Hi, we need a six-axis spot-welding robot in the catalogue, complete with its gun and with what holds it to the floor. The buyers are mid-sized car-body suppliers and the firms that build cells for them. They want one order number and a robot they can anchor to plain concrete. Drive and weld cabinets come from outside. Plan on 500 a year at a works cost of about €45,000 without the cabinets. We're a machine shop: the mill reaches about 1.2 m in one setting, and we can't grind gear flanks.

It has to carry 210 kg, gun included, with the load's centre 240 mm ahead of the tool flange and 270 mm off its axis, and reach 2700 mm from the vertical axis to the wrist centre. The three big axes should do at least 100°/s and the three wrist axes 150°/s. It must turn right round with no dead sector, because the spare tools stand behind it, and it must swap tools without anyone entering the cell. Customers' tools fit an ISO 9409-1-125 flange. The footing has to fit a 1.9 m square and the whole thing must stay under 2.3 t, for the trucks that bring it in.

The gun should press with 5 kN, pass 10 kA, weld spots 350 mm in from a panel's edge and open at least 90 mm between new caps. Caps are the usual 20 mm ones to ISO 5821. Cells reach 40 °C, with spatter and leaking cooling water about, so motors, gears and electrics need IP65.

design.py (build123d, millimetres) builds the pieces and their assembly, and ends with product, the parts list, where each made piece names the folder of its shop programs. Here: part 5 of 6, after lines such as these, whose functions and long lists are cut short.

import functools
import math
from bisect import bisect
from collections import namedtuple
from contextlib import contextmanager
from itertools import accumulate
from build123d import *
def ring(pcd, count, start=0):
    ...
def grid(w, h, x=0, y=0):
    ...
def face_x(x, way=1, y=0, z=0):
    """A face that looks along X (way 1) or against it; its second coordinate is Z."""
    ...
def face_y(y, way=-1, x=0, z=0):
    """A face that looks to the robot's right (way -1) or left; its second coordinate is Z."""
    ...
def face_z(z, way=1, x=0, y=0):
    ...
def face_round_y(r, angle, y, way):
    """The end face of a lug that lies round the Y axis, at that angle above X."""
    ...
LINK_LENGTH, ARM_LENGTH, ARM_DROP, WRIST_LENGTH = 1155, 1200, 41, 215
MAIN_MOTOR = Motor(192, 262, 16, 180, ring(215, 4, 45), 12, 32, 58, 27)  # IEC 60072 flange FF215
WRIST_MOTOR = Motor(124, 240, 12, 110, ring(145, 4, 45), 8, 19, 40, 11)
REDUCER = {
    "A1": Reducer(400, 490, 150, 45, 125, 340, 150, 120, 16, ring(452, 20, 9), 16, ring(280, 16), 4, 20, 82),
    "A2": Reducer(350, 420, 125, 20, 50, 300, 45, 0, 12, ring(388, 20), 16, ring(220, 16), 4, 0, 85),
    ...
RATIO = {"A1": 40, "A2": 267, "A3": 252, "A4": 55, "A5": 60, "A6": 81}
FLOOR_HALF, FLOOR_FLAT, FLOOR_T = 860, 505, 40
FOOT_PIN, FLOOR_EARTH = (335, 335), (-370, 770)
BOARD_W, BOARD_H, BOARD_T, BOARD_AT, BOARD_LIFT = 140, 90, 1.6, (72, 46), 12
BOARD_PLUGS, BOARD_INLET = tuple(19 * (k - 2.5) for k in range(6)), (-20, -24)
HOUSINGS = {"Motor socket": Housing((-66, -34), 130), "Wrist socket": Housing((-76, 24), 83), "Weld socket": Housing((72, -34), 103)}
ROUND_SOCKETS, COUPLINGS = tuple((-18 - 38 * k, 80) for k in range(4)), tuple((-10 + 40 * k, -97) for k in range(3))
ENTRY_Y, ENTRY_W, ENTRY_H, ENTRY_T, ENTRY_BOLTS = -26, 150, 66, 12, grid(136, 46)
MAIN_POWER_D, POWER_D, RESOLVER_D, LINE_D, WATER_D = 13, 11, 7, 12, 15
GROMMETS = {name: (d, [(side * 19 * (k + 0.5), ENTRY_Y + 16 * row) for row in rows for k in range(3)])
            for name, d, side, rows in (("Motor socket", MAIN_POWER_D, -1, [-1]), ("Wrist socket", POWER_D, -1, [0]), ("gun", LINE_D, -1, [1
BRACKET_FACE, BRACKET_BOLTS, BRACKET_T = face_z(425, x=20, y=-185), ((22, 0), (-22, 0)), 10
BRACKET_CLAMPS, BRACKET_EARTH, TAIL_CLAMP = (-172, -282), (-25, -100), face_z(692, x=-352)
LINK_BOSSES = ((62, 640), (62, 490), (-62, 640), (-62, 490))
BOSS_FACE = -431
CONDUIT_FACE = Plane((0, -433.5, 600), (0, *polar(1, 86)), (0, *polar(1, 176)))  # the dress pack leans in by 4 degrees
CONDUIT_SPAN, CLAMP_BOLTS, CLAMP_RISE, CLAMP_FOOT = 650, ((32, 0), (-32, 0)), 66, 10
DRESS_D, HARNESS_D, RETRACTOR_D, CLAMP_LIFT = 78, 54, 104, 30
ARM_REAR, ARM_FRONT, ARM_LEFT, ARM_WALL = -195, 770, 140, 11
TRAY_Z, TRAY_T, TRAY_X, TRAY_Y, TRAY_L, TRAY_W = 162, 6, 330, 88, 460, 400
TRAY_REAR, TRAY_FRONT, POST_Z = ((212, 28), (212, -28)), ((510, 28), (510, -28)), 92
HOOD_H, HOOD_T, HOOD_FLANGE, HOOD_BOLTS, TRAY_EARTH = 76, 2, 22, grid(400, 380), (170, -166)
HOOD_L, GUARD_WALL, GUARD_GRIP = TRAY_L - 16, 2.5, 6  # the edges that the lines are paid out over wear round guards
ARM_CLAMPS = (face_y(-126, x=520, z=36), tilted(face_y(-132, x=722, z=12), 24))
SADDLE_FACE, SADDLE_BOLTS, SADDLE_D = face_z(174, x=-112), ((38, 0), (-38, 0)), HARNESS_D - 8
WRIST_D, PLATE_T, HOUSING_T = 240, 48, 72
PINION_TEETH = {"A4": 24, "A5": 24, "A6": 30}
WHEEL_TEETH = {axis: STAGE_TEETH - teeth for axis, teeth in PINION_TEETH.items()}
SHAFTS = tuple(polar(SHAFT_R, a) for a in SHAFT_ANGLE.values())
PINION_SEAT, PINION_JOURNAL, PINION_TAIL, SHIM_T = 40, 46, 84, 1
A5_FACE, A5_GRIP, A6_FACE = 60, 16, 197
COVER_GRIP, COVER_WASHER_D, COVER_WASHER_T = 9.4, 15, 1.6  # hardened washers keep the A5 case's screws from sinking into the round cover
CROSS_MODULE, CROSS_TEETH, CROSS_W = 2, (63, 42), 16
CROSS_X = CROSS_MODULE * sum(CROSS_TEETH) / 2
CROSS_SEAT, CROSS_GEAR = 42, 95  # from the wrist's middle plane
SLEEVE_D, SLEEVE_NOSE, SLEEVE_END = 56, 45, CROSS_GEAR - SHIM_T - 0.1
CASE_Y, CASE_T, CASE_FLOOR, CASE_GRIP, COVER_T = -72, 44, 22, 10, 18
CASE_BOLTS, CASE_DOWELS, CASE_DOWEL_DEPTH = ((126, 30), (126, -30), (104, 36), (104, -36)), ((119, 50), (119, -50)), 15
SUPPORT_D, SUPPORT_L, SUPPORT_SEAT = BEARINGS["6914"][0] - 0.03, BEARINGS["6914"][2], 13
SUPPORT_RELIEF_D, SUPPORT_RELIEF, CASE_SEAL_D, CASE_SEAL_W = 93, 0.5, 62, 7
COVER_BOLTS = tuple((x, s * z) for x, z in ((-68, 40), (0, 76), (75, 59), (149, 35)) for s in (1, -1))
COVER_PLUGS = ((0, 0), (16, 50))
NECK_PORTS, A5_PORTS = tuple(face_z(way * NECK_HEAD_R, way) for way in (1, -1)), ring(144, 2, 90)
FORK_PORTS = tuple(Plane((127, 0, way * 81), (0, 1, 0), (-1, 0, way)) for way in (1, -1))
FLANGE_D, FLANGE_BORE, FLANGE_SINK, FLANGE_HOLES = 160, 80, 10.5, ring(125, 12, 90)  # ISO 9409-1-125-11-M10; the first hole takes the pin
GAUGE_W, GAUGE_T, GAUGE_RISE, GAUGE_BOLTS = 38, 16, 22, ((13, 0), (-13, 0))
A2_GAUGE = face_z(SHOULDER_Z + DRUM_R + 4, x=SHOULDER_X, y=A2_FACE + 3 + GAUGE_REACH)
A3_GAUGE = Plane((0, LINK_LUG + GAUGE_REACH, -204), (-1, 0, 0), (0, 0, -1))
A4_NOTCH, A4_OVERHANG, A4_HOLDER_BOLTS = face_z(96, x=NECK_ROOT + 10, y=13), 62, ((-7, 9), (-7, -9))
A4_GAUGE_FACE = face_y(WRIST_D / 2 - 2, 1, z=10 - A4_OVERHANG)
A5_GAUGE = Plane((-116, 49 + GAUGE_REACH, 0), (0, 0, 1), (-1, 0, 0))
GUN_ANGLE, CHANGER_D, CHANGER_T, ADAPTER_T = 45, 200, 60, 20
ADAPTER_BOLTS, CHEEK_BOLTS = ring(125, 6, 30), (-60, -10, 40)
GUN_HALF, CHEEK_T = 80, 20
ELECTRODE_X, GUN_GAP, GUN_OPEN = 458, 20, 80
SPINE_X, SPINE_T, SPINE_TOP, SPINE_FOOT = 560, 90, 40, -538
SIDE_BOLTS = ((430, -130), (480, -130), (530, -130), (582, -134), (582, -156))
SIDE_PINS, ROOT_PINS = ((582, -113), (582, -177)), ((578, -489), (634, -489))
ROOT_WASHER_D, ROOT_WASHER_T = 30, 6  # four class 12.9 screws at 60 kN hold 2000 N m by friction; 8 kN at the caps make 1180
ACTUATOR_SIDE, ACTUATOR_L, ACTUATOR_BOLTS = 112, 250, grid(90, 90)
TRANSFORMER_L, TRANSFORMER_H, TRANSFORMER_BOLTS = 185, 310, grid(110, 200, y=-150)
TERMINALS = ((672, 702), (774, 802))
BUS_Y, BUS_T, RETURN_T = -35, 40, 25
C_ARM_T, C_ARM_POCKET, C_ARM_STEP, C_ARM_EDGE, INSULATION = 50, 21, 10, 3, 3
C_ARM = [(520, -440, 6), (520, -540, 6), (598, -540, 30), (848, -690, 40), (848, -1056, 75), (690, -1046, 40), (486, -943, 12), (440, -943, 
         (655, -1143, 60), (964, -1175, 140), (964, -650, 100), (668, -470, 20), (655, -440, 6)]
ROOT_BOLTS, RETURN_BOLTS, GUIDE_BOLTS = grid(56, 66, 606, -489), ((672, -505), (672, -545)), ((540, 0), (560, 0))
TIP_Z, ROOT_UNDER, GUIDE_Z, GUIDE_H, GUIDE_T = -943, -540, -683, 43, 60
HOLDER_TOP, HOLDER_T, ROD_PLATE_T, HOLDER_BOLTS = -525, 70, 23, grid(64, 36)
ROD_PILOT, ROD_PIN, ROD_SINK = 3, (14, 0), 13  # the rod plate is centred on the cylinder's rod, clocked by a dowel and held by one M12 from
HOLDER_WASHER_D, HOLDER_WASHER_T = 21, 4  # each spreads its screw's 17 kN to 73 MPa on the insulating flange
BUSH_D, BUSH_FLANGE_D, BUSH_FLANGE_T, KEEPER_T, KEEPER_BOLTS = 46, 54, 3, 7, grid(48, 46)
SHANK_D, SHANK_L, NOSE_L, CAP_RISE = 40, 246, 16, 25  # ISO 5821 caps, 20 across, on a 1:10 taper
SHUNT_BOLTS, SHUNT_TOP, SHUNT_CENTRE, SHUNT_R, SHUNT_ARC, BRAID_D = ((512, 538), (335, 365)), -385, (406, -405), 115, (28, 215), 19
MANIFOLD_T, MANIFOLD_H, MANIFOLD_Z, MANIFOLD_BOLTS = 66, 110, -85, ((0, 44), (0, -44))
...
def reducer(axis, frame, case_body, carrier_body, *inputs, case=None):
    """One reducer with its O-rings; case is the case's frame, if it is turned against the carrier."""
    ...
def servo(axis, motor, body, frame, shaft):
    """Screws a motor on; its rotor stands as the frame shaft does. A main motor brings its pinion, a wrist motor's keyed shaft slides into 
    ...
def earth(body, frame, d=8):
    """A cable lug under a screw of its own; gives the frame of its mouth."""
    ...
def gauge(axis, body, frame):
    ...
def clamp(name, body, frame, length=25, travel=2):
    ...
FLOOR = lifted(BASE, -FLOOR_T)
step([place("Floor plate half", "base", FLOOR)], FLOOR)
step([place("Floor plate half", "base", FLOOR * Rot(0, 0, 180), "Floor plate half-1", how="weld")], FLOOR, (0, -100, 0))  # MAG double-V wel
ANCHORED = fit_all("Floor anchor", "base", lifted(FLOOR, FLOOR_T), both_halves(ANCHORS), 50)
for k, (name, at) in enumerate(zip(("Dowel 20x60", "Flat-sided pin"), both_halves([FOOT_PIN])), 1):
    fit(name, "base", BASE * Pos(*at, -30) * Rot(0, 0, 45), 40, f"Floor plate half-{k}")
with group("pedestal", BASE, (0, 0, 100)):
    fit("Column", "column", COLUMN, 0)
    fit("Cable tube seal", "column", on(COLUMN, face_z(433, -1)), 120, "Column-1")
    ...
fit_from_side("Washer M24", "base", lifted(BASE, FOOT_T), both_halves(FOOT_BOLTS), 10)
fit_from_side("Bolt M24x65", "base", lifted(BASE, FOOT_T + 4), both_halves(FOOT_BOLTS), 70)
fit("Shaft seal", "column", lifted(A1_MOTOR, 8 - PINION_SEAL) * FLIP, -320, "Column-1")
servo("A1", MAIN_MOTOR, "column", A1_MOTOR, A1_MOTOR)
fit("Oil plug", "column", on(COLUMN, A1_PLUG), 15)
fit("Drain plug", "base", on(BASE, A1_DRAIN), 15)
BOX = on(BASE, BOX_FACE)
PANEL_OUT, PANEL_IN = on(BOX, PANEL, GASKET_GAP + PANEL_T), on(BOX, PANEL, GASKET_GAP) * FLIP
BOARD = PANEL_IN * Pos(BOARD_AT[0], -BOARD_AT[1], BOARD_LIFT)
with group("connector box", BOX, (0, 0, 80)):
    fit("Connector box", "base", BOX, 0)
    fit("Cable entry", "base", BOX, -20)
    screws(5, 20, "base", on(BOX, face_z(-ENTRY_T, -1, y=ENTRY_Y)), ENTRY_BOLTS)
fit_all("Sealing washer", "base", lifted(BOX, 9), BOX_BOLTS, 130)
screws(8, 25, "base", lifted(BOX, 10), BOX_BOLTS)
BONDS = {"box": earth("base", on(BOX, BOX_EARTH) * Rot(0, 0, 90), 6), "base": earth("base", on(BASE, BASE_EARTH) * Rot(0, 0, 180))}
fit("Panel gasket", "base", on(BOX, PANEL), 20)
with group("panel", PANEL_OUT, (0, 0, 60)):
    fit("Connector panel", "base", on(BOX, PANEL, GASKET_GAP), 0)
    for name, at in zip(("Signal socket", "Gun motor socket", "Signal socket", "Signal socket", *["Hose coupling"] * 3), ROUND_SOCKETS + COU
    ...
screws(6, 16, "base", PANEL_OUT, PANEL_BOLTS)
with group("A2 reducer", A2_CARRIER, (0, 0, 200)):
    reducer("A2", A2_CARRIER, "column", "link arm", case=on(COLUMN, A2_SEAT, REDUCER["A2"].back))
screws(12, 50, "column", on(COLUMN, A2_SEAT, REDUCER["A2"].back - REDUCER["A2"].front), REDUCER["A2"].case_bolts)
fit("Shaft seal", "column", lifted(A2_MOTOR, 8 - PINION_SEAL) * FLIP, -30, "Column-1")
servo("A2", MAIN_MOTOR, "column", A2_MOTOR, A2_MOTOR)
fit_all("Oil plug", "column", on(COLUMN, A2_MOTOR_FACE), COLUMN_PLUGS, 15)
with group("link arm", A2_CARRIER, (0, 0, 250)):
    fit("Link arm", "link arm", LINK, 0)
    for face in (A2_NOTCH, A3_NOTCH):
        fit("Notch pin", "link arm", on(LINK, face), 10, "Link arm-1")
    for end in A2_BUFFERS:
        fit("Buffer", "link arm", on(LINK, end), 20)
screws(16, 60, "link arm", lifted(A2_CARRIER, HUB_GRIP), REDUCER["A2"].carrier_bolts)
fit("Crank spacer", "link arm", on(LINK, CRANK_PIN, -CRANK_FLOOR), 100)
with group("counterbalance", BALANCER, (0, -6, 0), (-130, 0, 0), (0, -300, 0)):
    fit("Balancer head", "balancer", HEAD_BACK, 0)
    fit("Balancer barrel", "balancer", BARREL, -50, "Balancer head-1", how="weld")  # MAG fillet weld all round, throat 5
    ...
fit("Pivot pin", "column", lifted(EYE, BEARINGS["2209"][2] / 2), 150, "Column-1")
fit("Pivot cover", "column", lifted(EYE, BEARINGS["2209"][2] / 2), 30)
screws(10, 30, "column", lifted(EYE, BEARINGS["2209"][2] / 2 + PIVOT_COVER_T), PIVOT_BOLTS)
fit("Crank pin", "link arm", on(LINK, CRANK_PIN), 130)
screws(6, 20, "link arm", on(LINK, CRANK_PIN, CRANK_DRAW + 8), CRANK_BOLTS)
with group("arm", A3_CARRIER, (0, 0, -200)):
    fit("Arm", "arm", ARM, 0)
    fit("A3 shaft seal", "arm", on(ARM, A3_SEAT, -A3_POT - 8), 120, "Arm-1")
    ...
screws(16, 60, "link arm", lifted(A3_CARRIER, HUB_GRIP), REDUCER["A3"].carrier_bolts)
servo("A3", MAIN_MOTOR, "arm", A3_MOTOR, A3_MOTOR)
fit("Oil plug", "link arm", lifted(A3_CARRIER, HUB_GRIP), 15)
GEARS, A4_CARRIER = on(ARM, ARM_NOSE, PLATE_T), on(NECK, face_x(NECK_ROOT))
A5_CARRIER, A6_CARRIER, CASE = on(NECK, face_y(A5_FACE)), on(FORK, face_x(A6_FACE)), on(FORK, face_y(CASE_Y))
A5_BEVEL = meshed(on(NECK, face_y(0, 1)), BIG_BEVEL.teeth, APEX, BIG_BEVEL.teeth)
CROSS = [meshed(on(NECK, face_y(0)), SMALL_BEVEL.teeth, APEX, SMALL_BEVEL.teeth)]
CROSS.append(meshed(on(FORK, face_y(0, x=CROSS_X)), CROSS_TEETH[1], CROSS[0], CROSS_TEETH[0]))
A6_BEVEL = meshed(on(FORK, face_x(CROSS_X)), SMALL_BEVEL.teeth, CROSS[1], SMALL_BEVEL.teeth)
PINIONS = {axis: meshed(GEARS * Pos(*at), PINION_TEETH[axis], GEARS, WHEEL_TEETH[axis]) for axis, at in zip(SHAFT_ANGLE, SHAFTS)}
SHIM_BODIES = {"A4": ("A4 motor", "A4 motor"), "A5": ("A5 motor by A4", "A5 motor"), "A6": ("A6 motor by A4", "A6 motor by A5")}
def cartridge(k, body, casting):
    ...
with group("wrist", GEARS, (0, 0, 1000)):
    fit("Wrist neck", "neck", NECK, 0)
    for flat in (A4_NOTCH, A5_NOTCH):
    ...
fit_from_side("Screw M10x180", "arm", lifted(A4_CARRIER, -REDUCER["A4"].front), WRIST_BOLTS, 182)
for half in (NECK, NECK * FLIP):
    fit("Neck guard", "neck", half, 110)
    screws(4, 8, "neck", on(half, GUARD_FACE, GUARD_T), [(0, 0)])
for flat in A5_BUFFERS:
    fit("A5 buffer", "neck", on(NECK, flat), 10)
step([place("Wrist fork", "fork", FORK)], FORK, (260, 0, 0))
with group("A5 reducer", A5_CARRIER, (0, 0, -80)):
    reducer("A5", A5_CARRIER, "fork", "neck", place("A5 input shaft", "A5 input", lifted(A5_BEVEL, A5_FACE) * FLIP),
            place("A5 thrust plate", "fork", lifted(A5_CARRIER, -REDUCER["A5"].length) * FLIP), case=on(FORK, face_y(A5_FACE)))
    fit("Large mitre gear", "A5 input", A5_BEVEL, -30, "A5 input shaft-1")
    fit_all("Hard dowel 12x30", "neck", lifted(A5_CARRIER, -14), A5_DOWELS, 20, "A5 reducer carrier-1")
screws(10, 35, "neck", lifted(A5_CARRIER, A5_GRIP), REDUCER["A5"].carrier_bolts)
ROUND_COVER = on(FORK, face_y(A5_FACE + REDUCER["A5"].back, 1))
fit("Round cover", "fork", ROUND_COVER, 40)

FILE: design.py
fit_all("Cover washer", "fork", lifted(ROUND_COVER, COVER_GRIP), REDUCER["A5"].case_bolts, 25)
screws(8, 50, "fork", lifted(ROUND_COVER, COVER_GRIP + COVER_WASHER_T), REDUCER["A5"].case_bolts)
fit_all("Oil plug", "fork", lifted(ROUND_COVER, 32), A5_PORTS, 15)
cartridge(1, "fork", "Wrist fork-1")
with group("A6 reducer", A6_CARRIER, (0, 0, 80)):
    reducer("A6", A6_CARRIER, "fork", "flange", place("A6 input shaft", "A6 input", lifted(A6_BEVEL, A6_FACE - CROSS_X)))
    fit("Small mitre gear", "A6 input", A6_BEVEL, -30, "A6 input shaft-1")
screws(8, 30, "fork", lifted(A6_CARRIER, -REDUCER["A6"].front), REDUCER["A6"].case_bolts)
for port in FORK_PORTS:
    fit("Drain plug", "fork", on(FORK, port, -0.5), 15)
fit_all("Hard dowel 12x30", "fork", lifted(CASE, -CASE_DOWEL_DEPTH), CASE_DOWELS, 30, "Wrist fork-1")
with group("gear case", CASE, (0, 0, 60)):
    fit("Gear case", "fork", CASE, 0)
    fit("Gear case seal", "fork", lifted(CASE, SUPPORT_SEAT + SUPPORT_RELIEF), -30, "Gear case-1")
    rolling_bearing("6914", lifted(CASE, SUPPORT_SEAT - SUPPORT_L), -30, ("neck",), ("fork", "Gear case-1"))
screws(6, 20, "fork", lifted(CASE, CASE_GRIP), CASE_BOLTS)
for k, (frame, name) in enumerate(zip(CROSS, ("Cross wheel", "Cross pinion")), 1):
    body, shaft = f"cross shaft {k}", f"Cross shaft-{k}"
    fit("Thrust washer 15", "cross shaft 1 by A5" if k == 1 else body, lifted(frame, SLEEVE_END + 0.05), 40)
    key(15, 10, body, frame, CROSS_KEYS[1], shaft, (0, 0, 40))
    fit(name, body, lifted(frame, CROSS_GEAR), 40, shaft)
    fit("Circlip 15", body, lifted(frame, CROSS_GEAR + CROSS_W + 0.05), 20, shaft, how="snap")
fit("Oval cover", "fork", lifted(CASE, CASE_T), 30)
screws(6, 20, "fork", lifted(CASE, CASE_T + 8), COVER_BOLTS)
fit_all("Oil plug", "fork", lifted(CASE, CASE_T + COVER_T - 5), COVER_PLUGS, 20)
fit("Tool flange", "flange", A6_CARRIER, 30)
screws(10, 20, "flange", lifted(TOOL, -FLANGE_SINK), REDUCER["A6"].carrier_bolts)
for k, ((axis, frame), (y, z)) in enumerate(zip(PINIONS.items(), SHAFTS)):
    servo(axis, WRIST_MOTOR, "arm", on(ARM, ARM_BACK) * Pos(-y, z) * Rot(0, 0, 90 if axis == "A4" else 180), lifted(frame, ARM_REAR - ARM_FRONT - PLATE_T) * FLIP)

STAGE = {axis: -WHEEL_TEETH[axis] / teeth for axis, teeth in PINION_TEETH.items()}
main_axis("A4", "arm", "neck", lifted(A4_CARRIER, -30), UP)
main_axis("A5", "neck", "fork", lifted(A5_CARRIER, -25), DOWN)
main_axis("A6", "fork", "flange", lifted(A6_CARRIER, -20), UP)
joint("A4 input", "arm", "A4 input", lifted(A4_CARRIER, -30))
joint("A5 input", "neck", "A5 input", lifted(A5_BEVEL, A5_FACE + 15))
joint("A6 input", "fork", "A6 input", lifted(A6_CARRIER, -15))
joint("hollow shaft", "neck", "hollow shaft", lifted(A4_CARRIER, 7))
joint("cross shaft 2", "fork", "cross shaft 2", lifted(CROSS[1], CROSS_SEAT + 10))
joint("cross shaft 1 by A5", "neck", "cross shaft 1 by A5", lifted(CROSS[0], SLEEVE_END))
joint("cross shaft 1", "cross shaft 1 by A5", "cross shaft 1", lifted(CROSS[0], SLEEVE_END))
joint("inner shaft by A5", "neck", "inner shaft by A5", GEARS)
joint("inner shaft", "inner shaft by A5", "inner shaft", GEARS)
for axis, frame in PINIONS.items():
    chain = ["arm", *dict.fromkeys([*SHIM_BODIES[axis], f"{axis} motor"])]
    for parent, body in zip(chain, chain[1:]):
        joint(body, parent, body, lifted(frame, -PINION_SEAT))
couple("A4 input", "A4", RATIO["A4"], "A4 input shaft-1", "A4 reducer crank-1", unit=True)
couple("A4 motor", "A4 input", STAGE["A4"], "A4 pinion shaft-1", "A4 wheel-1")

couple("A5 input", "A5", -RATIO["A5"], "A5 input shaft-1", "A5 thrust plate-1", unit=True)  # the input gear drives the cranks, and they the case
couple("hollow shaft", "A5 input", 1, "Large mitre gear-1", "Large mitre gear-2")
couple("A5 motor by A4", "A4", STAGE["A5"], "A5 pinion shaft-1", "A5 wheel-1")
couple("A5 motor", "hollow shaft", STAGE["A5"], "A5 pinion shaft-1", "A5 wheel-1")
couple("A6 input", "A6", RATIO["A6"], "A6 input shaft-1", "A6 reducer crank-1", unit=True)
couple("cross shaft 2", "A6 input", -1, "Small mitre gear-3", "Small mitre gear-4")
couple("cross shaft 1", "cross shaft 2", -CROSS_TEETH[1] / CROSS_TEETH[0], "Cross wheel-1", "Cross pinion-1")
couple("cross shaft 1 by A5", "A5", -1, "Cross wheel-1", "Cross pinion-1")
couple("inner shaft by A5", "cross shaft 1 by A5", 1, "Small mitre gear-1", "Small mitre gear-2")
couple("inner shaft", "cross shaft 1", 1, "Small mitre gear-1", "Small mitre gear-2")
couple("A6 motor by A4", "A4", STAGE["A6"], "A6 pinion shaft-1", "A6 wheel-1")
couple("A6 motor by A5", "inner shaft by A5", STAGE["A6"], "A6 pinion shaft-1", "A6 wheel-1")
couple("A6 motor", "inner shaft", STAGE["A6"], "A6 pinion shaft-1", "A6 wheel-1")

# ---------------------------------------------------------------- mastering
A4_GAUGE = on(A4_CARRIER, A4_GAUGE_FACE)
with group("A4 gauge", A4_GAUGE, (0, 0, 30)):
    fit("A4 gauge holder", "arm", A4_GAUGE, 0)
    fit("Gauge cartridge", "arm", A4_GAUGE * Pos(-A4_NOTCH.origin.Y, A4_OVERHANG, GAUGE_T), 35)
screws(5, 25, "arm", lifted(A4_GAUGE, GAUGE_T), A4_HOLDER_BOLTS)
gauge("A2", "column", on(COLUMN, A2_GAUGE))
gauge("A3", "arm", on(ARM, A3_GAUGE))
gauge("A5", "fork", on(FORK, A5_GAUGE))

# ---------------------------------------------------------------- harness and dress pack
BRACKET, TRAY = on(COLUMN, BRACKET_FACE, BRACKET_T), ARM * Pos(TRAY_X, TRAY_Y, TRAY_Z)
SADDLE = on(ARM, SADDLE_FACE)
with group("conduit bracket", BRACKET, (0, -200, 0)):
    fit("Conduit bracket", "column", lifted(BRACKET, -BRACKET_T), 0)
    for name, y in zip(("Harness clamp", "Dress clamp"), BRACKET_CLAMPS):
        clamp(name, "column", BRACKET * Pos(0, y), 20)
screws(10, 25, "column", BRACKET, BRACKET_BOLTS)
fit_all("Clamp spacer", "link arm", on(LINK, CONDUIT_SEATS[0]), CLAMP_BOLTS, 30)
link_clamps = [clamp("Dress clamp", "link arm", on(LINK, face, lift), 25 + lift) for face, lift in zip(CONDUIT_SEATS, (CLAMP_LIFT, 0))]
fit("Corrugated conduit", "link arm", on(on(LINK, CONDUIT_FACE), face_x(0, z=CLAMP_RISE)), 720, *link_clamps, how="clamp")
arm_clamps = [clamp("Dress clamp", "arm", on(ARM, plane)) for plane in ARM_CLAMPS]
RETRACTOR = on(on(ARM, ARM_CLAMPS[1]), face_x(0, z=CLAMP_RISE))
step([place("Retractor tube", "arm", RETRACTOR, arm_clamps[1], how="clamp"), place("Retractor coil", "arm", lifted(RETRACTOR, 70))], RETRACTOR, (0, 0, 52))
fit("Retractor ring", "arm", lifted(RETRACTOR, -22.1), -15, "Retractor tube-1", how="snap")
fit("Harness saddle", "arm", SADDLE, 30)
screws(6, 12, "arm", lifted(SADDLE, 3), SADDLE_BOLTS)
clamp("Dress clamp", "column", on(COLUMN, TAIL_CLAMP), travel=200)
fit_all("Post", "arm", lifted(ARM, POST_Z), TRAY_FRONT, 30)
fit("Guide tray", "arm", TRAY, 80)
screws(8, 20, "arm", lifted(ARM, TRAY_Z + TRAY_T), TRAY_REAR)
screws(8, 90, "arm", lifted(ARM, TRAY_Z + TRAY_T), TRAY_FRONT)
BONDS |= {"floor": earth("base", FLOOR * Pos(*FLOOR_EARTH, FLOOR_T)), "column": earth("column", on(COLUMN, COLUMN_EARTH) * Rot(0, 0, 180)),
         "bracket": earth("column", BRACKET * Pos(*BRACKET_EARTH) * Rot(0, 0, 180)), "tray": earth("arm", TRAY * Pos(*TRAY_EARTH, TRAY_T), 6),
         **{name: earth("link arm", on(LINK, face_y(BOSS_FACE)) * Pos(*at) * Rot(0, 0, turn)) for name, at, turn in zip(("link top", "link foot"), LINK_BOSSES[2:], (90, -90))}}
fit("Guide hood", "arm", lifted(TRAY, TRAY_T) * Rot(0, 0, 90), 80)
screws(5, 8, "arm", lifted(TRAY, TRAY_T + HOOD_T), HOOD_BOLTS)
fit("Tray edge guard", "arm", on(TRAY, face_x(TRAY_L / 2, z=TRAY_T / 2)) * Rot(0, 0, 90), 10, "Guide tray-1", how="clamp")
fit("Hood edge guard", "arm", on(TRAY, face_x(HOOD_L / 2, z=TRAY_T + HOOD_H)) * Rot(0, 0, 90), 10, "Guide hood-1", how="clamp")
for side in (1, -1):
    fit("Wall edge guard", "arm", on(TRAY, face_x(HOOD_L / 2, y=side * (TRAY_W / 2 - HOOD_FLANGE), z=TRAY_T + HOOD_H / 2)), 10, "Guide hood-1", how="clamp")

# ---------------------------------------------------------------- changer and gun
ADAPTER, ACTUATOR, HOLDER = lifted(TOOL, 2 * CHANGER_T), on(GUN, ACTUATOR_FACE), GUN * Pos(ELECTRODE_X, 0, HOLDER_TOP)
SHANK, MANIFOLD = lifted(HOLDER, -HOLDER_T), on(GUN, TRANSFORMER_END, TRAY_Z - POST_Z) * Pos(0, MANIFOLD_Z)
PLUG = GUN * Pos(760, 0, 0)
MODULES = {(side, half): TOOL * Pos(side * MODULE_X, 0, CHANGER_T + half * MODULE_T / 2) for half in (-1, 1) for side in (-1, 1)}


def module_screws(half):
    for side in (-1, 1):
        screws(8, 90, "flange", on(MODULES[side, half], face_x(side * (MODULE_GRIP - MODULE_W / 2), side)), MODULE_BOLTS)
        fit_all("Screw M6x20", "flange", on(MODULES[side, half], face_y(MODULE_SEAT + PLUG_GRIP, 1)), PLUG_BOLTS, 110)


fit("Dowel 10x20", "flange", TOOL * Pos(*FLANGE_HOLES[0], -11), 20, "Tool flange-1")
# released, the changer's piston is drawn back and its balls lie inside the nose
RELEASED = {place("Lock cam", "flange", TOOL): toward(TOOL, (0, 0, -CAM_STROKE)),
            **{place("Lock ball", "flange", TOOL * Pos(x, y, CHANGER_T + BALL_Z)): toward(TOOL, (-x / 8, -y / 8, 0)) for x, y in BALLS}}
step([place("Changer master", "flange", TOOL), *RELEASED, *(place(name, "flange", MODULES[side, -1]) for name in ("Master module", "Master plug") for side in (-1, 1))], TOOL, (0, 0, 40))
screws(10, 40, "flange", lifted(TOOL, 25), FLANGE_HOLES[1:])
module_screws(-1)


def fitting(body, frame, name="Hose fitting"):
    fit(name, body, frame, 14)
    return lifted(frame, FITTING_L)


def electrode(body, frame):
    with group(f"cap adapter of the {body}", frame, (0, 0, 55)):
        adapter = fit("Cap adapter", body, frame, 0)
        fit("O-ring 17x2.5", body, lifted(frame, -1.5), -30)
    fit("Electrode cap", body, lifted(frame, NOSE_L), 15, adapter)  # the weld force seats it on its taper


with group("gun", TOOL, (0, 0, 60), aside=RELEASED):
    fit("Gun spine", "flange", GUN, 0)
    step([place("Transformer", "flange", GUN), place("Rectifier", "flange", GUN), place("Primary plug", "flange", PLUG)], GUN, (60, 0, 0))
    screws(10, 70, "flange", on(GUN, face_x(SPINE_X + 40, -1)), TRANSFORMER_BOLTS)
    with group("gun bracket", GUN, (-100, 0, 0)):
        fit("Adapter plate", "flange", ADAPTER, 0)
        step([place("Gun cheek", "flange", GUN * Pos(0, side * (GUN_HALF + CHEEK_T / 2), 0)) for side in (-1, 1)], ADAPTER, (0, 0, 30))
        screws(10, 30, "flange", lifted(ADAPTER, 11) * FLIP, [(u, -v) for u, v in CHEEK_SCREWS])
        step([place("Changer tool side", "flange", lifted(TOOL, CHANGER_T), "Changer master-1", how="clamp"), place("Lock race", "flange", lifted(TOOL, CHANGER_T)),
              *(place(name, "flange", MODULES[side, 1]) for name in ("Tool module", "Tool plug") for side in (-1, 1))], TOOL, (0, 0, -30))
        screws(12, 40, "flange", lifted(ADAPTER, ADAPTER_T), ADAPTER_BOLTS)
        module_screws(1)
    step([place("Gun head", "flange", GUN)], GUN, (0, 0, 220))
    for side in (-1, 1):
        fit_all("Dowel 12x40", "flange", on(GUN, face_y(side * (GUN_HALF - CHEEK_T), side)), [(-side * x, z) for x, z in SIDE_PINS], 42, "Gun spine-1")
        screws(10, 40, "flange", on(GUN, face_y(side * (GUN_HALF + CHEEK_T), side)), [(-side * x, z) for x, z in SIDE_BOLTS])
    step([place("Actuator case", "flange", ACTUATOR), place("Actuator rod", "electrode", ACTUATOR)], ACTUATOR, (0, 0, 600))
    screws(8, 30, "flange", lifted(ACTUATOR, 14), ACTUATOR_BOLTS)
    fit("Bus bar", "flange", GUN, -20)
    screws(10, 50, "flange", on(GUN, face_z(-TRANSFORMER_H - 35, -1)), [(x, -BUS_MIDDLE) for x in TERMINALS[0]])
    with group("rod plate", HOLDER, (0, 0, -30)):
        fit("Rod plate", "electrode", lifted(HOLDER, INSULATION), 0)
        fit("Hard dowel 6x16", "electrode", ACTUATOR * Pos(*ROD_PIN, ROD_TIP - 8), 20, "Rod plate-1")
    screws(12, 25, "electrode", lifted(HOLDER, INSULATION + ROD_SINK) * FLIP, [(0, 0)])
    fit_from_side("Insulating bush M8", "electrode", lifted(HOLDER, INSULATION + ROD_PLATE_T), HOLDER_BOLTS, 22, (0, 10))
    with group("holder", HOLDER, (0, 0, -60)):
        fit("Electrode holder", "electrode", GUN, 0)
        fit("Water tube", "electrode", lifted(SHANK, WATER_IN - 4 - WATER_TUBE_L), -60, "Electrode holder-1", how="solder")
        fit("Rod insulator", "electrode", HOLDER, 20)
        with group("shank", SHANK, (0, 0, -330)):
            fit("Electrode shank", "electrode", SHANK, 0)
            fit("O-ring 21x2.5", "electrode", lifted(SHANK, 1.5), 35)
        electrode("electrode", lifted(SHANK, -SHANK_L) * FLIP)
        HOLDER_HOSES = [fitting("electrode", on(GUN, port)) for port in HOLDER_PORTS]
    fit_from_side("Holder washer", "electrode", lifted(HOLDER, 2 * INSULATION + ROD_PLATE_T), HOLDER_BOLTS, 5, (0, 10))
    fit_from_side("Screw M8x50", "electrode", lifted(HOLDER, 2 * INSULATION + ROD_PLATE_T + HOLDER_WASHER_T), HOLDER_BOLTS, 52, (0, 10))
    for name, plane in (("Valve terminal", VALVE_FACE), ("Weld sensor box", SENSOR_FACE)):
        fit(name, "flange", on(GUN, plane), 30)
        screws(6, 12, "flange", on(GUN, plane, 4), BOX_SCREWS)
    step([place("Fixed shunt end", "flange", GUN), place("Moving shunt end", "electrode", GUN)], GUN, (0, -80, 0))
    screws(10, 50, "flange", on(GUN, face_z(SHUNT_TOP - 35, -1)), [(x, -BUS_MIDDLE) for x in SHUNT_BOLTS[0]])
    screws(10, 90, "electrode", on(GUN, HOLDER_UNDER), [(x, -BUS_MIDDLE) for x in SHUNT_BOLTS[1]])
    with group("C arm", GUN, (0, 0, -280)):
        fit("C arm", "flange", GUN, 0)
        step([place("Arm tape", "flange", GUN, "C arm-1", how="glue")], GUN, in_place="wound")
        fit("Tip water tube", "flange", GUN * Pos(ELECTRODE_X, 0, TIP_Z - TIP_IN + 4), 50, "C arm-1", how="solder")
        electrode("flange", GUN * Pos(ELECTRODE_X, 0, TIP_Z))
        fit("Shank guide", "flange", GUN, -30)
        screws(10, 120, "flange", lifted(GUN, C_ARM[0][1]), GUIDE_BOLTS)
        fit("Guide bush", "flange", on(GUN, GUIDE_UNDER), 50, "Shank guide-1")
        fit("Bush keeper", "flange", on(GUN, GUIDE_UNDER), 20)
        fit_all("Washer M4", "flange", on(GUN, GUIDE_UNDER, KEEPER_T), KEEPER_BOLTS, 10)
        screws(4, 16, "flange", on(GUN, GUIDE_UNDER, KEEPER_T + 0.8), KEEPER_BOLTS)
        fit_all("Insulating bush M12", "flange", on(GUN, face_y(-C_ARM_T / 2)), ROOT_BOLTS, 55)
        fit_all("Insulating sleeve", "flange", on(GUN, face_y(C_ARM_T / 2)), ROOT_PINS, 55, "C arm-1")
        TIP_HOSES = [fitting("flange", on(GUN, port), "Tube fitting") for port in TIP_PORTS]
    step([place("Root insulator", "flange", GUN)], GUN, (120, 0, 0))
    fit_all("Dowel 12x80", "flange", on(GUN, face_y(80 - C_ARM_T / 2)), ROOT_PINS, 82, "Gun spine-1")
    fit_all("Root washer", "flange", on(GUN, face_y(-C_ARM_T / 2 - INSULATION)), ROOT_BOLTS, 20)
    screws(12, 90, "flange", on(GUN, face_y(-C_ARM_T / 2 - INSULATION), ROOT_WASHER_T), ROOT_BOLTS)
    step([place("Return bar", "flange", GUN)], GUN, (0, -80, 0))
    screws(10, 40, "flange", on(GUN, face_z(-TRANSFORMER_H - 25, -1)), [(x, -RETURN_MIDDLE) for x in TERMINALS[1]])
    screws(10, 40, "flange", on(GUN, face_y(-C_ARM_T / 2 - RETURN_T)), RETURN_BOLTS)
    step([place("Hose shelf", "flange", GUN * Pos(TRANSFORMER_END.origin))], GUN, (30, 0, 0))
    screws(8, 20, "flange", on(GUN, TRANSFORMER_END, SHELF_T), SHELF_BOLTS)
    fit_all("Post", "flange", lifted(MANIFOLD, POST_Z - TRAY_Z), MANIFOLD_BOLTS, 30)
    CORE_HOSES = [fitting("flange", MANIFOLD * Pos(*p, POST_Z - TRAY_Z)) for p in flow_and_return(-GALLERY_DROP)]
    with group("manifold", MANIFOLD, (0, 0, 30)):
        fit("Water manifold", "flange", MANIFOLD, 0)
        TO_CORE = [fitting("flange", MANIFOLD * Pos(*p) * FLIP) for p in flow_and_return(-GALLERY_DROP)]
        TO_HOLDER, TO_TIP = ([fitting("flange", on(MANIFOLD, MANIFOLD_UNDER) * Pos(*p)) for p in flow_and_return(v)] for v in MANIFOLD_OUTLETS)
        INLINE = {name: on(MANIFOLD, MANIFOLD_UNDER) * Pos(*p) for name, p in zip(("Water valve", "Flow monitor"), flow_and_return(MANIFOLD_FEED))}
        for name, frame in INLINE.items():
            fit(name, "flange", frame, 14)
        FEED_HOSES = [fitting("flange", lifted(frame, INLINE_L), "Feed fitting") for frame in INLINE.values()]
    screws(8, 150, "flange", lifted(MANIFOLD, MANIFOLD_T), MANIFOLD_BOLTS)
joint("gun", "flange", "electrode", lifted(ACTUATOR, -200), DOWN, type="slide", range=[-GUN_OPEN, GUN_GAP])  # it ends cap on cap, with the reserve still in the cylinder


# ================================================================ cables and hoses
Station = namedtuple("Station", "body at heading")
CABLES = []
JACKET, GREY, EARTH = "black rubber", "#55565a rubber", "#8cc63e plastic"
RED, GREEN, BLUE = "#d8323c rubber", "#58b028 rubber", "#2458b8 rubber"


def way(body, frame, *points):
    """Stations on a body; three more numbers give a station's direction."""
    return [Station(body, Vector(point(frame, *p[:3])), Vector(toward(frame, p[3:])).normalized() if p[3:] else None) for p in points]


def out_of(body, frame, x=0, y=0, z=0):
    return way(body, frame, (x, y, z, *UP))


def into(body, frame, x=0, y=0, z=0):
    return way(body, frame, (x, y, z, *DOWN))


def through_clamp(body, frame):
    return way(body, frame, *((x, 0, CLAMP_RISE, 1, 0, 0) for x in (-18, 18)))


def headed(stations):
    """Where no direction is given, it is that of the circle through the station and its neighbours."""
    def tangent(k):
        a, b = stations[k].at - stations[k - 1].at, stations[k + 1].at - stations[k].at
        return (a * (b.length / a.length) + b * (a.length / b.length)).normalized()
    return [s if s.heading is not None else s._replace(heading=tangent(k)) for k, s in enumerate(stations)]


def cable(d, finish, *ways):
    CABLES.append({"d": d, "finish": finish, "through": [[s.body, list(s.at), list(s.heading)] for s in headed(sum(ways, []))]})


def lanes(offsets, *ways):
    """The ways of a bundle's cores, side by side along its middle line."""
    found, side = [[] for _ in offsets], Vector(UP)
    for s in headed(sum(ways, [])):
        side = (side - s.heading * side.dot(s.heading)).normalized()
        for lane, (u, v) in zip(found, offsets):
            lane.append(s._replace(at=s.at + side * u + s.heading.cross(side) * v))
    return found


def strap(d, width, cores):
    """A hook-and-loop strap round a bundle, at these stations of its cores."""
    middle, s = sum((core.at for core in cores), Vector()) / len(cores), cores[0]
    cable(d, JACKET, [s._replace(at=middle + s.heading * end * width / 2) for end in (-1, 1)])


def motor_plug(axis, k):
    return into(MOTORS[axis]["body"], MOTORS[axis]["frame"], *motor_sockets(MOTORS[axis]["motor"])[k])


def behind_panel(socket, u=0, v=0):
    return into("base", PANEL_OUT, socket[0] + u, socket[1] + v, -14)


def to_grommet(stations, name, k):
    """Leads a cable on, in two equal bends, to its grommet and through it."""
    mouth, back = way("base", BOX, *((*GROMMETS[name][1][k], z, *DOWN) for z in (0, -ENTRY_T)))
    chord = (mouth.at - stations[-1].at).normalized()
    return [*stations, Station("base", (mouth.at + stations[-1].at) / 2, chord * 2 * chord.dot(mouth.heading) - mouth.heading), mouth, back]


def module_foot(side, half, x, inward=False):
    return way("flange", MODULES[side, half], (x, MODULE_FOOT, 0, 0, 1 if inward else -1, 0))


def module_hood(side, half, x=0, z=0, inward=False):
    return way("flange", MODULES[side, half], (x, MODULE_TOP, z, 0, -1 if inward else 1, 0))


# ---------------------------------------------------------------- the robot's own harness
def motor_pin(k):
    """From its socket to the box's way into the base."""
    name, pitch = (("Motor socket", 30), ("Wrist socket", 18))[k // 3]
    return to_grommet(behind_panel(HOUSINGS[name].at, pitch * (1 - k % 3)), name, k % 3)


def board_plug(k):
    return to_grommet(way("base", BOARD, (BOARD_PLUGS[k], BOARD_H / 2, BOARD_T + 4, 0, 1, 0)) + way("base", BOX, (BOARD_AT[0] + BOARD_PLUGS[k], -23, 73, *DOWN)), "resolver", k)


cable(RESOLVER_D, GREY, behind_panel(ROUND_SOCKETS[0]), way("base", BOX, (14, 80, 62)), way("base", BOARD, (*BOARD_INLET, BOARD_T + 1, *DOWN)))
UP_A1 = lanes(((5, 3), (-5, 3), (4, -6), (-4, -6)), way("base", BASE, (-270, 4, 120, 1, 0, 0), (-108, 0, 116), (-33, 0, 195, *UP)), way("column", BASE, (-33, 0, 470, *UP)))
cable(MAIN_POWER_D, JACKET, motor_pin(0), UP_A1[0], way("column", COLUMN, (-36, 8, 680), (-86, 79, 766)), motor_plug("A1", 0))
cable(MAIN_POWER_D, JACKET, motor_pin(1), UP_A1[1], way("column", COLUMN, (-43, 50, 680), (38, 200, 760), (170, 378, 672)), motor_plug("A2", 0))
cable(RESOLVER_D, JACKET, board_plug(0), UP_A1[2], way("column", COLUMN, (-48, 10, 690), (-120, 70, 777)), motor_plug("A1", 1))
cable(RESOLVER_D, JACKET, board_plug(1), UP_A1[3], way("column", COLUMN, (-45, 60, 690), (38, 200, 775), (175, 371, 720)), motor_plug("A2", 1))
# the eight cables of A3 to A6 run on in one conduit to the saddle on the arm
HARNESS_MOUTH = way("base", BASE, (-240, 40, 76, 5, 0, -2))
HARNESS_END = way("arm", SADDLE, *((0, y, SADDLE_D / 2, 0, 1, 0) for y in (-15, 90)))
for k, (power, resolver) in enumerate(zip(lanes(ring(16, 4), HARNESS_MOUTH), lanes(ring(28, 4, 45), HARNESS_MOUTH)), 2):
    cable(MAIN_POWER_D if k == 2 else POWER_D, JACKET, motor_pin(k), power)
    cable(RESOLVER_D, JACKET, board_plug(k), resolver)
cable(HARNESS_D - 8, JACKET, HARNESS_MOUTH, way("base", BASE, (-130, 33, 48), (-51, 29, 91), (4, 25, 215, *UP)), way("column", BASE, (4, 25, 470, *UP)),
      way("column", COLUMN, (6, 17, 647), (-115, -37, 818), (-350, -136, 811), (-486, -294, 699), (-378, -402, 528)), through_clamp("column", BRACKET * Pos(0, BRACKET_CLAMPS[0])), way("column", COLUMN, (175, -356, 499, 1, 0, 0), (276, -346, 533), (333, -326, 617), (331, -305, 719, -4, 2, 13)),
      way("link arm", LINK, (0, -300, 120, *UP), (0, -310, 600), (0, -300, LINK_LENGTH - 160, *UP)), way("arm", ARM, (-28, -339, 28), (-68, -311, 127), (-102, -232, 191)), HARNESS_END)
CORES = lanes([p for pair in zip(ring(16, 4), ring(28, 4, 45)) for p in pair], HARNESS_END[1:], way("arm", ARM, (-112, 110, 197, 0, 1, 0)))
cable(MAIN_POWER_D, JACKET, CORES[0], way("arm", ARM, (-110, 191, 149), (-204, 393, 40), (-152, 428, -5)), motor_plug("A3", 0))
cable(RESOLVER_D, JACKET, CORES[1], way("arm", ARM, (-105, 195, 165), (-169, 379, 83), (-138, 411, 49)), motor_plug("A3", 1))
REARWARD = lanes(((12, 5), (12, -5), (0, 5), (0, -5), (-12, 5), (-12, -5)), way("arm", ARM, (-203, 171, 137, -1, 0, -1), (-299, 167, 59, -3, 0, -2)))
cable(POWER_D, JACKET, CORES[6], REARWARD[0], way("arm", ARM, (-445, 163, 37), (-458, 111, 55)), motor_plug("A4", 0))
cable(RESOLVER_D, JACKET, CORES[7], REARWARD[1], way("arm", ARM, (-426, 150, 13), (-447, 101, 24)), motor_plug("A4", 1))
cable(POWER_D, JACKET, CORES[4], REARWARD[2], way("arm", ARM, (-450, 140, -59), (-501, 10, -160)), motor_plug("A5", 0))
cable(RESOLVER_D, JACKET, CORES[5], REARWARD[3], way("arm", ARM, (-460, 145, -55), (-516, -10, -160)), motor_plug("A5", 1))
cable(POWER_D, JACKET, CORES[2], REARWARD[4], way("arm", ARM, (-432, 162, -67), (-468, 103, -160)), motor_plug("A6", 0))
cable(RESOLVER_D, JACKET, CORES[3], REARWARD[5], way("arm", ARM, (-441, 151, -74), (-472, 79, -160)), motor_plug("A6", 1))

# ---------------------------------------------------------------- dress pack: three weld cores, the gun's motor, its resolver, the fieldbus, air, water out and in
LINES = (*((LINE_D, finish) for finish in (GREY, GREY, EARTH, JACKET, JACKET, JACKET, BLUE)), (WATER_D, RED), (WATER_D, BLUE))
PACK = (*ring(36, 8), (0, 0))
DRESS_MOUTH = way("column", on(COLUMN, TAIL_CLAMP), *((x, 0, CLAMP_RISE, -1, 0, 0) for x in (230, -18)))
UP_BASE = lanes(PACK, way("base", BASE, (-250, -38, 86, 4, 0, -1), (-120, -32, 69), (4, -24, 200, *UP)), way("column", BASE, (4, -24, 470, *UP)), way("column", COLUMN, (-8, -22, 640, *UP)), DRESS_MOUTH[:1])
SOURCES = [*(to_grommet(behind_panel(HOUSINGS["Weld socket"].at, 24 * k), "weld", k + 1) for k in (-1, 0, 1)),
           *(to_grommet(behind_panel(at), "gun", k) for k, at in enumerate(ROUND_SOCKETS[1:])),
           *(behind_panel(at) + into("base", BOX, 8 + 22 * k, -94, 5) for k, at in enumerate(COUPLINGS))]
for line, source, lane in zip(LINES, SOURCES, UP_BASE):
    cable(*line, source, lane)
ALONG_LINK = on(on(LINK, CONDUIT_FACE), face_x(0, z=CLAMP_RISE))
DRESS_END = through_clamp("arm", on(ARM, ARM_CLAMPS[0]))
# the conduit slides in the bracket's clamp, so that the loop round the column's tail pays out for A2
cable(DRESS_D - 10, JACKET, DRESS_MOUTH, way("column", COLUMN, (-567, -99, 738), (-597, -328, 672), (-358, -503, 573)), through_clamp("column", BRACKET * Pos(0, BRACKET_CLAMPS[1])),
      way("column", COLUMN, (103, -467, 500, 1, 0, 0), (213, -476, 528), (289, -495, 595), (325, -512, 685), (315, -523, 795, -9, -1, 26)), way("link arm", ALONG_LINK, *((0, 0, end * (CONDUIT_SPAN / 2 + 25), *UP) for end in (-1, 1))), way("arm", ARM, (34, -433, -27), (96, -362, 61), (195, -279, 94), (334, -206, 70)), DRESS_END)
# the lines lie in a loop under the hood, from which the retractor pays them out
RETRACTOR_MOUTH, RETRACTOR_END = way("arm", ARM, (622, -183, 67, 8, -3, -6)), way("arm", RETRACTOR, (0, 0, 394, *UP))
for line, lane in zip(LINES, lanes(PACK, DRESS_END[1:], way("arm", ARM, (636, -138, 63), (688, -20, 126), (654, 136, 193), (521, 215, 209), (258, 210, 208), (165, 79, 203), (266, -40, 204), (467, 11, 218), (560, -41, 208), (591, -100, 179)), RETRACTOR_MOUTH)):
    cable(*line, lane)
cable(DRESS_D - 10, JACKET, RETRACTOR_MOUTH, way("arm", RETRACTOR, (0, 0, -20, *UP)), RETRACTOR_END)
AT_WRIST = lanes(PACK, RETRACTOR_END, way("arm", GUN, (-149, -185, -58), (-233, -99, -129), (-404, -88, -14), (-491, -119, -85), (-321, -117, -215)), way("flange", GUN, (-227, -111, -220, 1, 0, 0)))
for line, lane, (side, x) in zip(LINES, AT_WRIST, [(-1, x) for x in (-36, -24, -6, 6, 24, 36)] + [(1, x) for x in (-30, 0, 30)]):
    cable(*line, lane, module_foot(side, -1, x, inward=True))
cable(LINE_D, GREY, module_hood(-1, -1), way("flange", GUN, (255, 0, 200)), module_hood(1, -1, inward=True))

# ---------------------------------------------------------------- on the gun
VALVES, SENSOR = on(on(GUN, VALVE_FACE), face_y(-70)), on(GUN, SENSOR_FACE, 196)
SWAG = lanes(ring(17, 3), way("flange", GUN, (5, -205, -300, 1, 0, -2), (255, -200, -431), (441, -155, -455), (626, -150, -470), (781, -150, -419, 2, 0, 1)))
cable(14, GREY, module_foot(-1, 1, -30), SWAG[0], way("flange", GUN, (1030, -150, -200), (1065, -120, 10), (880, -40, 170)), into("flange", PLUG, 30, 0, 88))
cable(14, GREY, module_foot(-1, 1, 0), SWAG[1], way("flange", GUN, (1020, -165, -195), (1050, -135, 15), (850, -45, 175)), into("flange", PLUG, 0, 0, 88))
cable(14, GREY, module_foot(-1, 1, 30), SWAG[2], way("flange", GUN, (965, -140, -200), (970, -110, 20), (810, -45, 170)), into("flange", PLUG, -30, 0, 88))
SLUNG = lanes(((0, 7), (0, -7)), way("flange", MODULES[-1, 1], (-20, 40, 32, *UP)), way("flange", GUN, (294, -199, -50), (339, -218, -161), (366, -196, -349), (441, -155, -436, 6, 1, -3), (560, -146, -458), (700, -135, -431), (858, -130, -325, 2, 0, 3)))
cable(LINE_D, GREY, SLUNG[0], way("flange", GUN, (930, -130, -160), (900, -135, 40), (730, -160, 110)), into("flange", VALVES, *BOX_GLANDS[3]))
cable(LINE_D, GREY, SLUNG[1], way("flange", GUN, (949, -135, -160), (915, -135, 55), (735, -160, 135)), into("flange", VALVES, *BOX_GLANDS[0]))
strap(50, 30, [lane[2] for lane in SWAG] + [lane[4] for lane in SLUNG])
cable(14, GREY, module_hood(-1, 1, 7, -7), way("flange", GUN, (299, -121, 176), (412, -19, 240)), into("flange", ACTUATOR, 0, 22, ACTUATOR_L + 20))
cable(10, GREY, module_hood(-1, 1, -7, -7), way("flange", GUN, (305, -150, 157), (426, -57, 222)), into("flange", ACTUATOR, 0, -22, ACTUATOR_L + 20))
cable(LINE_D, GREY, module_hood(-1, 1, 7, 7), way("flange", GUN, (306, -145, 140), (420, -110, 145)), way("flange", GUN, (562, -40, 130, 2, 1, 0)))
cable(LINE_D, GREY, module_hood(-1, 1, -7, 7), way("flange", GUN, (306, -160, 132), (448, -130, 106)), way("flange", GUN, (562, -40, 112, 2, 1, 0)))
for (u, v), lane in zip(grid(14, 14), lanes(grid(14, 14), way("flange", GUN, (310, 140, 130), (450, 105, 125), (562, 40, 120, 2, -1, 0)))):  # air, and the leads of the changer's valve and lock sensors
    cable(LINE_D, GREY, module_hood(1, 1, u, v), lane)

# the sensor box reads the transformer's current coil; it, the thermostat, the water valve and the flow monitor go to the valve terminal
SENSED = lanes(((0, 5), (0, -5)), way("flange", GUN, (290, 20, -330, 0, -1, 2), (310, -60, -215), (380, -125, -170), (504, -125, -120, 3, 0, 2)))
cable(9, GREY, out_of("flange", SENSOR, 0, 20), SENSED[0], way("flange", GUN, (631, -110, -29, 2, 0, 1)), way("flange", PLUG, (-15, -45, 25, 1, 1, 0)))
cable(9, GREY, out_of("flange", SENSOR, 0, -20), SENSED[1], way("flange", GUN, (570, -135, 5)), into("flange", VALVES, *BOX_GLANDS[5]))
cable(6, GREY, way("flange", PLUG, (-30, -45, 55, 0, -1, 0)), way("flange", GUN, (680, -108, 62)), into("flange", VALVES, *BOX_GLANDS[4]))
for frame, u, lane in zip(INLINE.values(), (3, -3), lanes(((0, 3), (0, -3)), way("flange", GUN, (1025, -10, -120, *UP), (950, -70, 40), (790, -85, 135), (660, -125, 165, -4, -1, 0)))):
    cable(5, JACKET, out_of("flange", on(frame, INLINE_PLUG)), lane, way("flange", GUN, (590 + u, -120, 135)), into("flange", VALVES, BOX_GLANDS[1][0] + u, BOX_GLANDS[1][1]))
# cooling water, 4 l/min each through the transformer and both electrodes: every circuit has one hose on each of the manifold's galleries
FEED = lanes(((8, 0), (-8, 0)), way("flange", GUN, (-64, 145, -272, 1, 0, -2), (21, 133, -321), (267, 129, -232), (600, 116, -290), (857, 94, -319, 3, -1, 0)))
strap(34, 20, [lane[1] for lane in FEED])
for finish, x, lane, end in zip((GREEN, RED), (30, 0), FEED, FEED_HOSES):
    cable(WATER_D, finish, module_foot(1, 1, x), lane, into("flange", end))
for start, end in zip(CORE_HOSES, TO_CORE):
    cable(10, RED, out_of("flange", start), into("flange", end))
ARCH = lanes(((0, 5), (0, -5)), way("flange", GUN, (390, -115, -388, 0, 0, 1), (448, -120, -253), (577, -120, -209), (708, -115, -277), (840, -90, -315, 1, 0, 0)))
for k in range(4):
    strap(23, 16, [lane[k] for lane in ARCH])
for start, lane, end in zip(HOLDER_HOSES, ARCH, TO_HOLDER):
    cable(10, RED, out_of("electrode", start), lane, into("flange", end))
for side, start, end in zip((-1, 1), TIP_HOSES, TO_TIP):
    along_web = [(x, side * (C_ARM_T / 2 + lift), z) for x, z, lift in ((610, -1053, 14), (730, -1095, 3), (860, -1115, -15), (910, -1020, -15), (910, -960, -15), (908, -780, -15), (908, -720, -15), (850, -630, -15), (770, -570, 0))]
    root = way("flange", GUN, (735, side * 38, -490, *UP))  # the hose is clipped over the tube's end
    cable(8, "copper", out_of("flange", start), way("flange", GUN, (504, side * 94, -1008, 8, -side, -4), *along_web), root)
    cable(10, RED, root, way("flange", GUN, (790, side * 76, -385), (900, side * 72, -315)), into("flange", end))
for r, y in ((SHUNT_R + k * BRAID_D, BUS_MIDDLE + side * BRAID_D / 2) for k in (-1, 0, 1) for side in (-1, 1)):
    cable(BRAID_D, "copper", *(out_of(body, on(GUN * Pos(SHUNT_CENTRE[0], 0, SHUNT_CENTRE[1]), face_round_y(r, angle, y, 1)))
                               for body, angle in (("flange", SHUNT_ARC[0]), ("flange", 80), ("flange", 130), ("electrode", SHUNT_ARC[1]))))

# ---------------------------------------------------------------- earth bonds across A1, A2 and A3; each power cable has its own earth core too
cable(6, EARTH, out_of("base", BONDS["floor"]), way("base", lifted(FLOOR, FLOOR_T), (-80, 700, 4), (170, 790, 4), (350, 690, 4), (240, 545, 4), (60, 650, 11), (-80, 640, 11), (-30, 510, 6), (120, 440, 60)),
      way("column", COLUMN, (270, 250, 320)), into("column", BONDS["column"]))
cable(6, EARTH, out_of("column", BONDS["bracket"]), way("column", COLUMN, (-170, -380, 450), (-170, -525, 440), (75, -545, 410), (330, -555, 570)), way("link arm", LINK, (-70, -520, 250)), into("link arm", BONDS["link foot"]))
cable(6, EARTH, out_of("link arm", BONDS["link top"]), way("link arm", LINK, (-75, -440, 930)), way("arm", ARM, (20, -400, 110), (330, -260, 160), (540, -165, 170), (584, -112, 176), (556, -79, 177, -1, 0, 0)), into("arm", BONDS["tray"]))
# the sockets' earth contacts lie on their housings and so on the panel, whose lugs sit on bare metal and lead on to the box and the base
cable(6, EARTH, out_of("base", BONDS["panel's back"]), way("base", BOX, (-134, -24, 78), (-128, 4, 52), (-118, 34, 36)), into("base", BONDS["box"]))
cable(6, EARTH, out_of("base", BONDS["panel"]), way("base", BASE, (-503, 180, 66), (-466, 226, 44)), into("base", BONDS["base"]))


# ================================================================ parts list
ORANGE, BLACK = "#e8731e paint", "#1c1c1e paint"
IRON, ALLOY, GEAR_STEEL, PLATE_ALLOY = "ductile iron", "aluminium 6061-T6", "case-hardening steel 16MnCr5", "aluminium 7075-T6"
S235, S355, C45, CRMO = "mild steel S235", "structural steel S355", "steel C45", "alloy steel 42CrMo4"
MADE = {
    "Floor plate half": (S235, "#c4c6c4 paint"), "Base": (IRON, BLACK), "Column": (IRON, ORANGE), "Link arm": (IRON, ORANGE), "Arm": ("aluminium A356", ORANGE),
    "Wrist neck": (IRON, ORANGE), "Wrist fork": (IRON, ORANGE), "Cable tube": (S355, "steel"), "Stop lug": (CRMO, ORANGE), "Trailing stop": (CRMO, "blackened steel"),
    "Stop bridge": (S355, BLACK), "Gauge holder": (S235, "blackened steel"), "A4 gauge holder": (S235, "blackened steel"),
    "Connector box": ("aluminium A356", BLACK), "Connector panel": (S235, BLACK), "Panel gasket": ("rubber EPDM", "black rubber"), "Resolver board": ("FR4", "green"),
    "Conduit bracket": (S235, BLACK), "Guide tray": ("aluminium 5052-H32", "aluminium"), "Guide hood": ("aluminium 5052-H32", "aluminium"), "Post": (ALLOY, "aluminium"), "Clamp spacer": (ALLOY, "aluminium"),
    "Drive tube": (S355, "steel"), "Drive hub": (S355, "steel"), "Motor hub": (S355, "steel"), "Bearing plate": (ALLOY, ORANGE), "Gear housing": (ALLOY, ORANGE), "Bearing spacer": (S355, "steel"),
    "A4 pinion shaft": (GEAR_STEEL, "steel"), "A5 pinion shaft": (GEAR_STEEL, "steel"), "A6 pinion shaft": (GEAR_STEEL, "steel"),
    "A4 wheel": (GEAR_STEEL, "steel"), "A5 wheel": (GEAR_STEEL, "steel"), "A6 wheel": (GEAR_STEEL, "steel"), "Cross wheel": (GEAR_STEEL, "steel"), "Cross pinion": (GEAR_STEEL, "steel"),
    "Hollow shaft": (CRMO, "steel"), "Inner shaft": (CRMO, "steel"), "Cross shaft": (CRMO, "steel"), "Bearing sleeve": (C45, "steel"),
    "Neck guard": ("ABS", "black plastic"), "Gear case": (ALLOY, ORANGE), "Oval cover": (ALLOY, ORANGE), "Round cover": (ALLOY, ORANGE), "Tool flange": (CRMO, "blackened steel"),
    "Balancer eye": (S355, BLACK), "Balancer barrel": (S355, BLACK), "Balancer head": (S355, BLACK), "Balancer gland": (IRON, "blackened steel"), "Balancer piston": (C45, "steel"),
    "Balancer rod": ("hardened shaft steel", "chrome"), "Pivot pin": (CRMO, "blackened steel"), "Pivot cover": (S355, "blackened steel"), "Pivot spacer": (S355, "blackened steel"), "Crank pin": (CRMO, "blackened steel"),
    "Rod end": (CRMO, "blackened steel"), "Crank spacer": (S355, "blackened steel"), "Bush keeper": ("phenolic laminate", "#b8a040 plastic"),
    "Adapter plate": (PLATE_ALLOY, "aluminium"), "Gun cheek": (PLATE_ALLOY, "aluminium"), "Gun head": (PLATE_ALLOY, "aluminium"), "Gun spine": (PLATE_ALLOY, "aluminium"),
    "Shank guide": (PLATE_ALLOY, "aluminium"), "C arm": ("copper", "copper"), "Bus bar": ("copper", "copper"), "Return bar": ("copper", "copper"),
    "Electrode holder": ("copper", "copper"), "Electrode shank": ("copper", "copper"), "Cap adapter": ("copper", "copper"), "Water tube": ("brass C260", "brass"),
    "Root insulator": ("phenolic laminate", "#b8a040 plastic"), "Rod insulator": ("phenolic laminate", "#b8a040 plastic"), "Rod plate": (C45, "blackened steel"),
    "Water manifold": ("brass C360", "brass"), "Hose shelf": ("aluminium 5052-H32", "aluminium"), "Tip water tube": ("brass C260", "brass"),
}
BOUGHT = {
    "Bolt M24x65": {"bought": "ISO4017 M24x65"}, "Washer M24": {"bought": "ISO7089 M24"}, "Washer M4": {"bought": "ISO7089 M4"},
    **{name: {"bought": "ISO4762 " + name.split()[1]} for name in AT if name.startswith("Screw")},
    **{name: {"bought": "ISO2338 " + name.split()[1]} for name in AT if name.startswith("Dowel")},
    **{name: {"bought": "hardened dowel pin ISO 8734 " + name.split()[2], "material": "steel"} for name in AT if name.startswith("Hard dowel")},
    **{name: {"bought": "ORING " + name.split()[1], "material": "rubber NBR"} for name in AT if name.startswith("O-ring")},
    **{f"Bearing {size} {side} ring": {"bought": f"BEARING {size}"} for size in ("6201", "6204") for side in ("inner", "outer")},
}


def buy(name, what, grams, material="steel", finish=None, **words):
    BOUGHT[name] = {"bought": what, "grams": round(grams), "material": material, "finish": finish or material, **words}


for axis, torque, tilt in (("A1", 4900, 25000), ("A2", 7000, 15000), ("A3", 4900, 11000), ("A4", 1700, 4000), ("A5", 1700, 4000), ("A6", 900, 2200)):
    unit = f"{axis} two-stage cycloidal reducer, ratio {RATIO[axis]}, {torque} N m, with main bearings for {tilt} N m of tilt, seal and input gears"
    for part, share in (("case", 0.3), ("carrier", 0.36), ("bearing", 0.02), ("disc", 0.09), ("crank", 0.02)):
        buy(f"{axis} reducer {part}", unit, 1000 * share * REDUCER[axis].kg, finish=(BLACK if axis == "A4" else ORANGE) if part == "case" else None)
    buy(f"{axis} reducer seal", unit, 3 * REDUCER[axis].kg, "rubber FKM", "black rubber")
    buy(f"{axis} input pinion" if axis < "A4" else f"{axis} input shaft", unit, {"A3": 3400, "A6": 150}.get(axis, 700))
buy("A1 centre gear", BOUGHT["A1 reducer case"]["bought"], 8000)
buy("A5 thrust plate", BOUGHT["A5 reducer case"]["bought"], 285)
for name, motor, unit in (("Main motor", MAIN_MOTOR, "AC servo motor 6.5 kW continuous, 600 V link, 1.1 N m/A, 32 N m at 29 A, 80 N m peak, 6000 rpm, with 24 V brake, resolver and thermistor"),
                          ("Wrist motor", WRIST_MOTOR, "AC servo motor 3 kW continuous, 600 V link, 0.85 N m/A, 11 N m at 13 A, 30 N m peak, 7000 rpm, with 24 V brake, resolver and thermistor")):
    for part, share, material, finish in (("housing", 0.2, "aluminium", BLACK), ("stator", 0.4, "steel", "copper"), ("rotor", 0.22, "steel", None), ("brake", 0.11, "steel", None),
                                          ("resolver", 0.015, "steel", "copper"), ("cap", 0.035, "aluminium", BLACK), ("bearing", 0.01, "steel", None)):
        buy(f"{name} {part}", unit, 1000 * share * motor.kg, material, finish)
for side, share in (("inner", 0.35), ("outer", 0.65)):
    buy(f"Bearing 6006 {side} ring", "ball bearing 6006, 30 x 55 x 13", 116 * share)
    buy(f"Bearing 6914 {side} ring", "sealed ball bearing 6914-2RS, 70 x 100 x 16, 21 kN static", 340 * share)
    buy(f"Bearing 30202 {side} ring", "tapered roller bearing 30202, 15 x 35 x 11.75, 14.6 kN static", 55 * share)
    buy(f"Bearing 32004 {side} ring", "tapered roller bearing 32004 X, 20 x 42 x 15, 27 kN static", 98 * share)
    buy(f"Bearing 2207 {side} ring", "sealed spherical roller bearing BS2-2207-2RS, 35 x 72 x 28, 85 kN static", 520 * share)
    buy(f"Bearing 2209 {side} ring", "sealed spherical roller bearing BS2-2209-2RS, 45 x 85 x 28, 98 kN static", 660 * share)
buy("Large mitre gear", "hardened mitre gear, module 3, 24 teeth, bore 30 R6 with keyway", 330)
buy("Small mitre gear", "case-hardened and ground mitre gear, module 2.5, 20 teeth, 12 wide, bore 15 with keyway", 105)
buy("Needle bearing", "drawn-cup needle bearing HK1516", 15)
buy("Key 5x10", "parallel key DIN 6885 B 5x5x10", 2)
buy("Key 6x28", "parallel key DIN 6885 B 6x6x28", 8)
buy("Key 8x12", "parallel key DIN 6885-3 B 8x5x12", 3)
buy("Circlip 14", "circlip DIN 471 14x1", 1, "spring steel", "blackened steel", flexible=True)
buy("Circlip 15", "circlip DIN 471 15x1", 1, "spring steel", "blackened steel", flexible=True)
buy("Circlip 20", "circlip DIN 471 20x1.2", 1, "spring steel", "blackened steel")
buy("Circlip 29", "circlip DIN 471 29x1.5", 3, "spring steel", "blackened steel", flexible=True)
buy("Circlip 72", "circlip for bores DIN 472 72x2.5", 18, "spring steel", "blackened steel", flexible=True)
buy("Preload shim", "ground shim ring 15x21, chosen from 0.9 to 1.1 in steps of 0.02", 1)
buy("Thrust washer 12", "thrust washer DIN 988 12x18x1", 1)
buy("Thrust washer 15", "thrust washer DIN 988 15x21x1", 1)
buy("Thrust washer 20", "thrust washer DIN 988 20x28x1", 2)
buy("Cover washer", "hardened washer ISO 7092 8.4x15x1.6, 300 HV", 2, finish="blackened steel")
buy("Retaining washer", "large washer ISO 7093 4.3x12x1, 300 HV", 1)
buy("Cable tube seal", "shaft seal DIN 3760 110x130x12 FKM", 70, "rubber FKM", "black rubber")
buy("A3 shaft seal", "shaft seal DIN 3760 45x62x8 FKM", 20, "rubber FKM", "black rubber")
buy("Shaft seal", "oil seal DIN 3760 AS 45x62x8 FKM", 20, "rubber FKM", "black rubber")
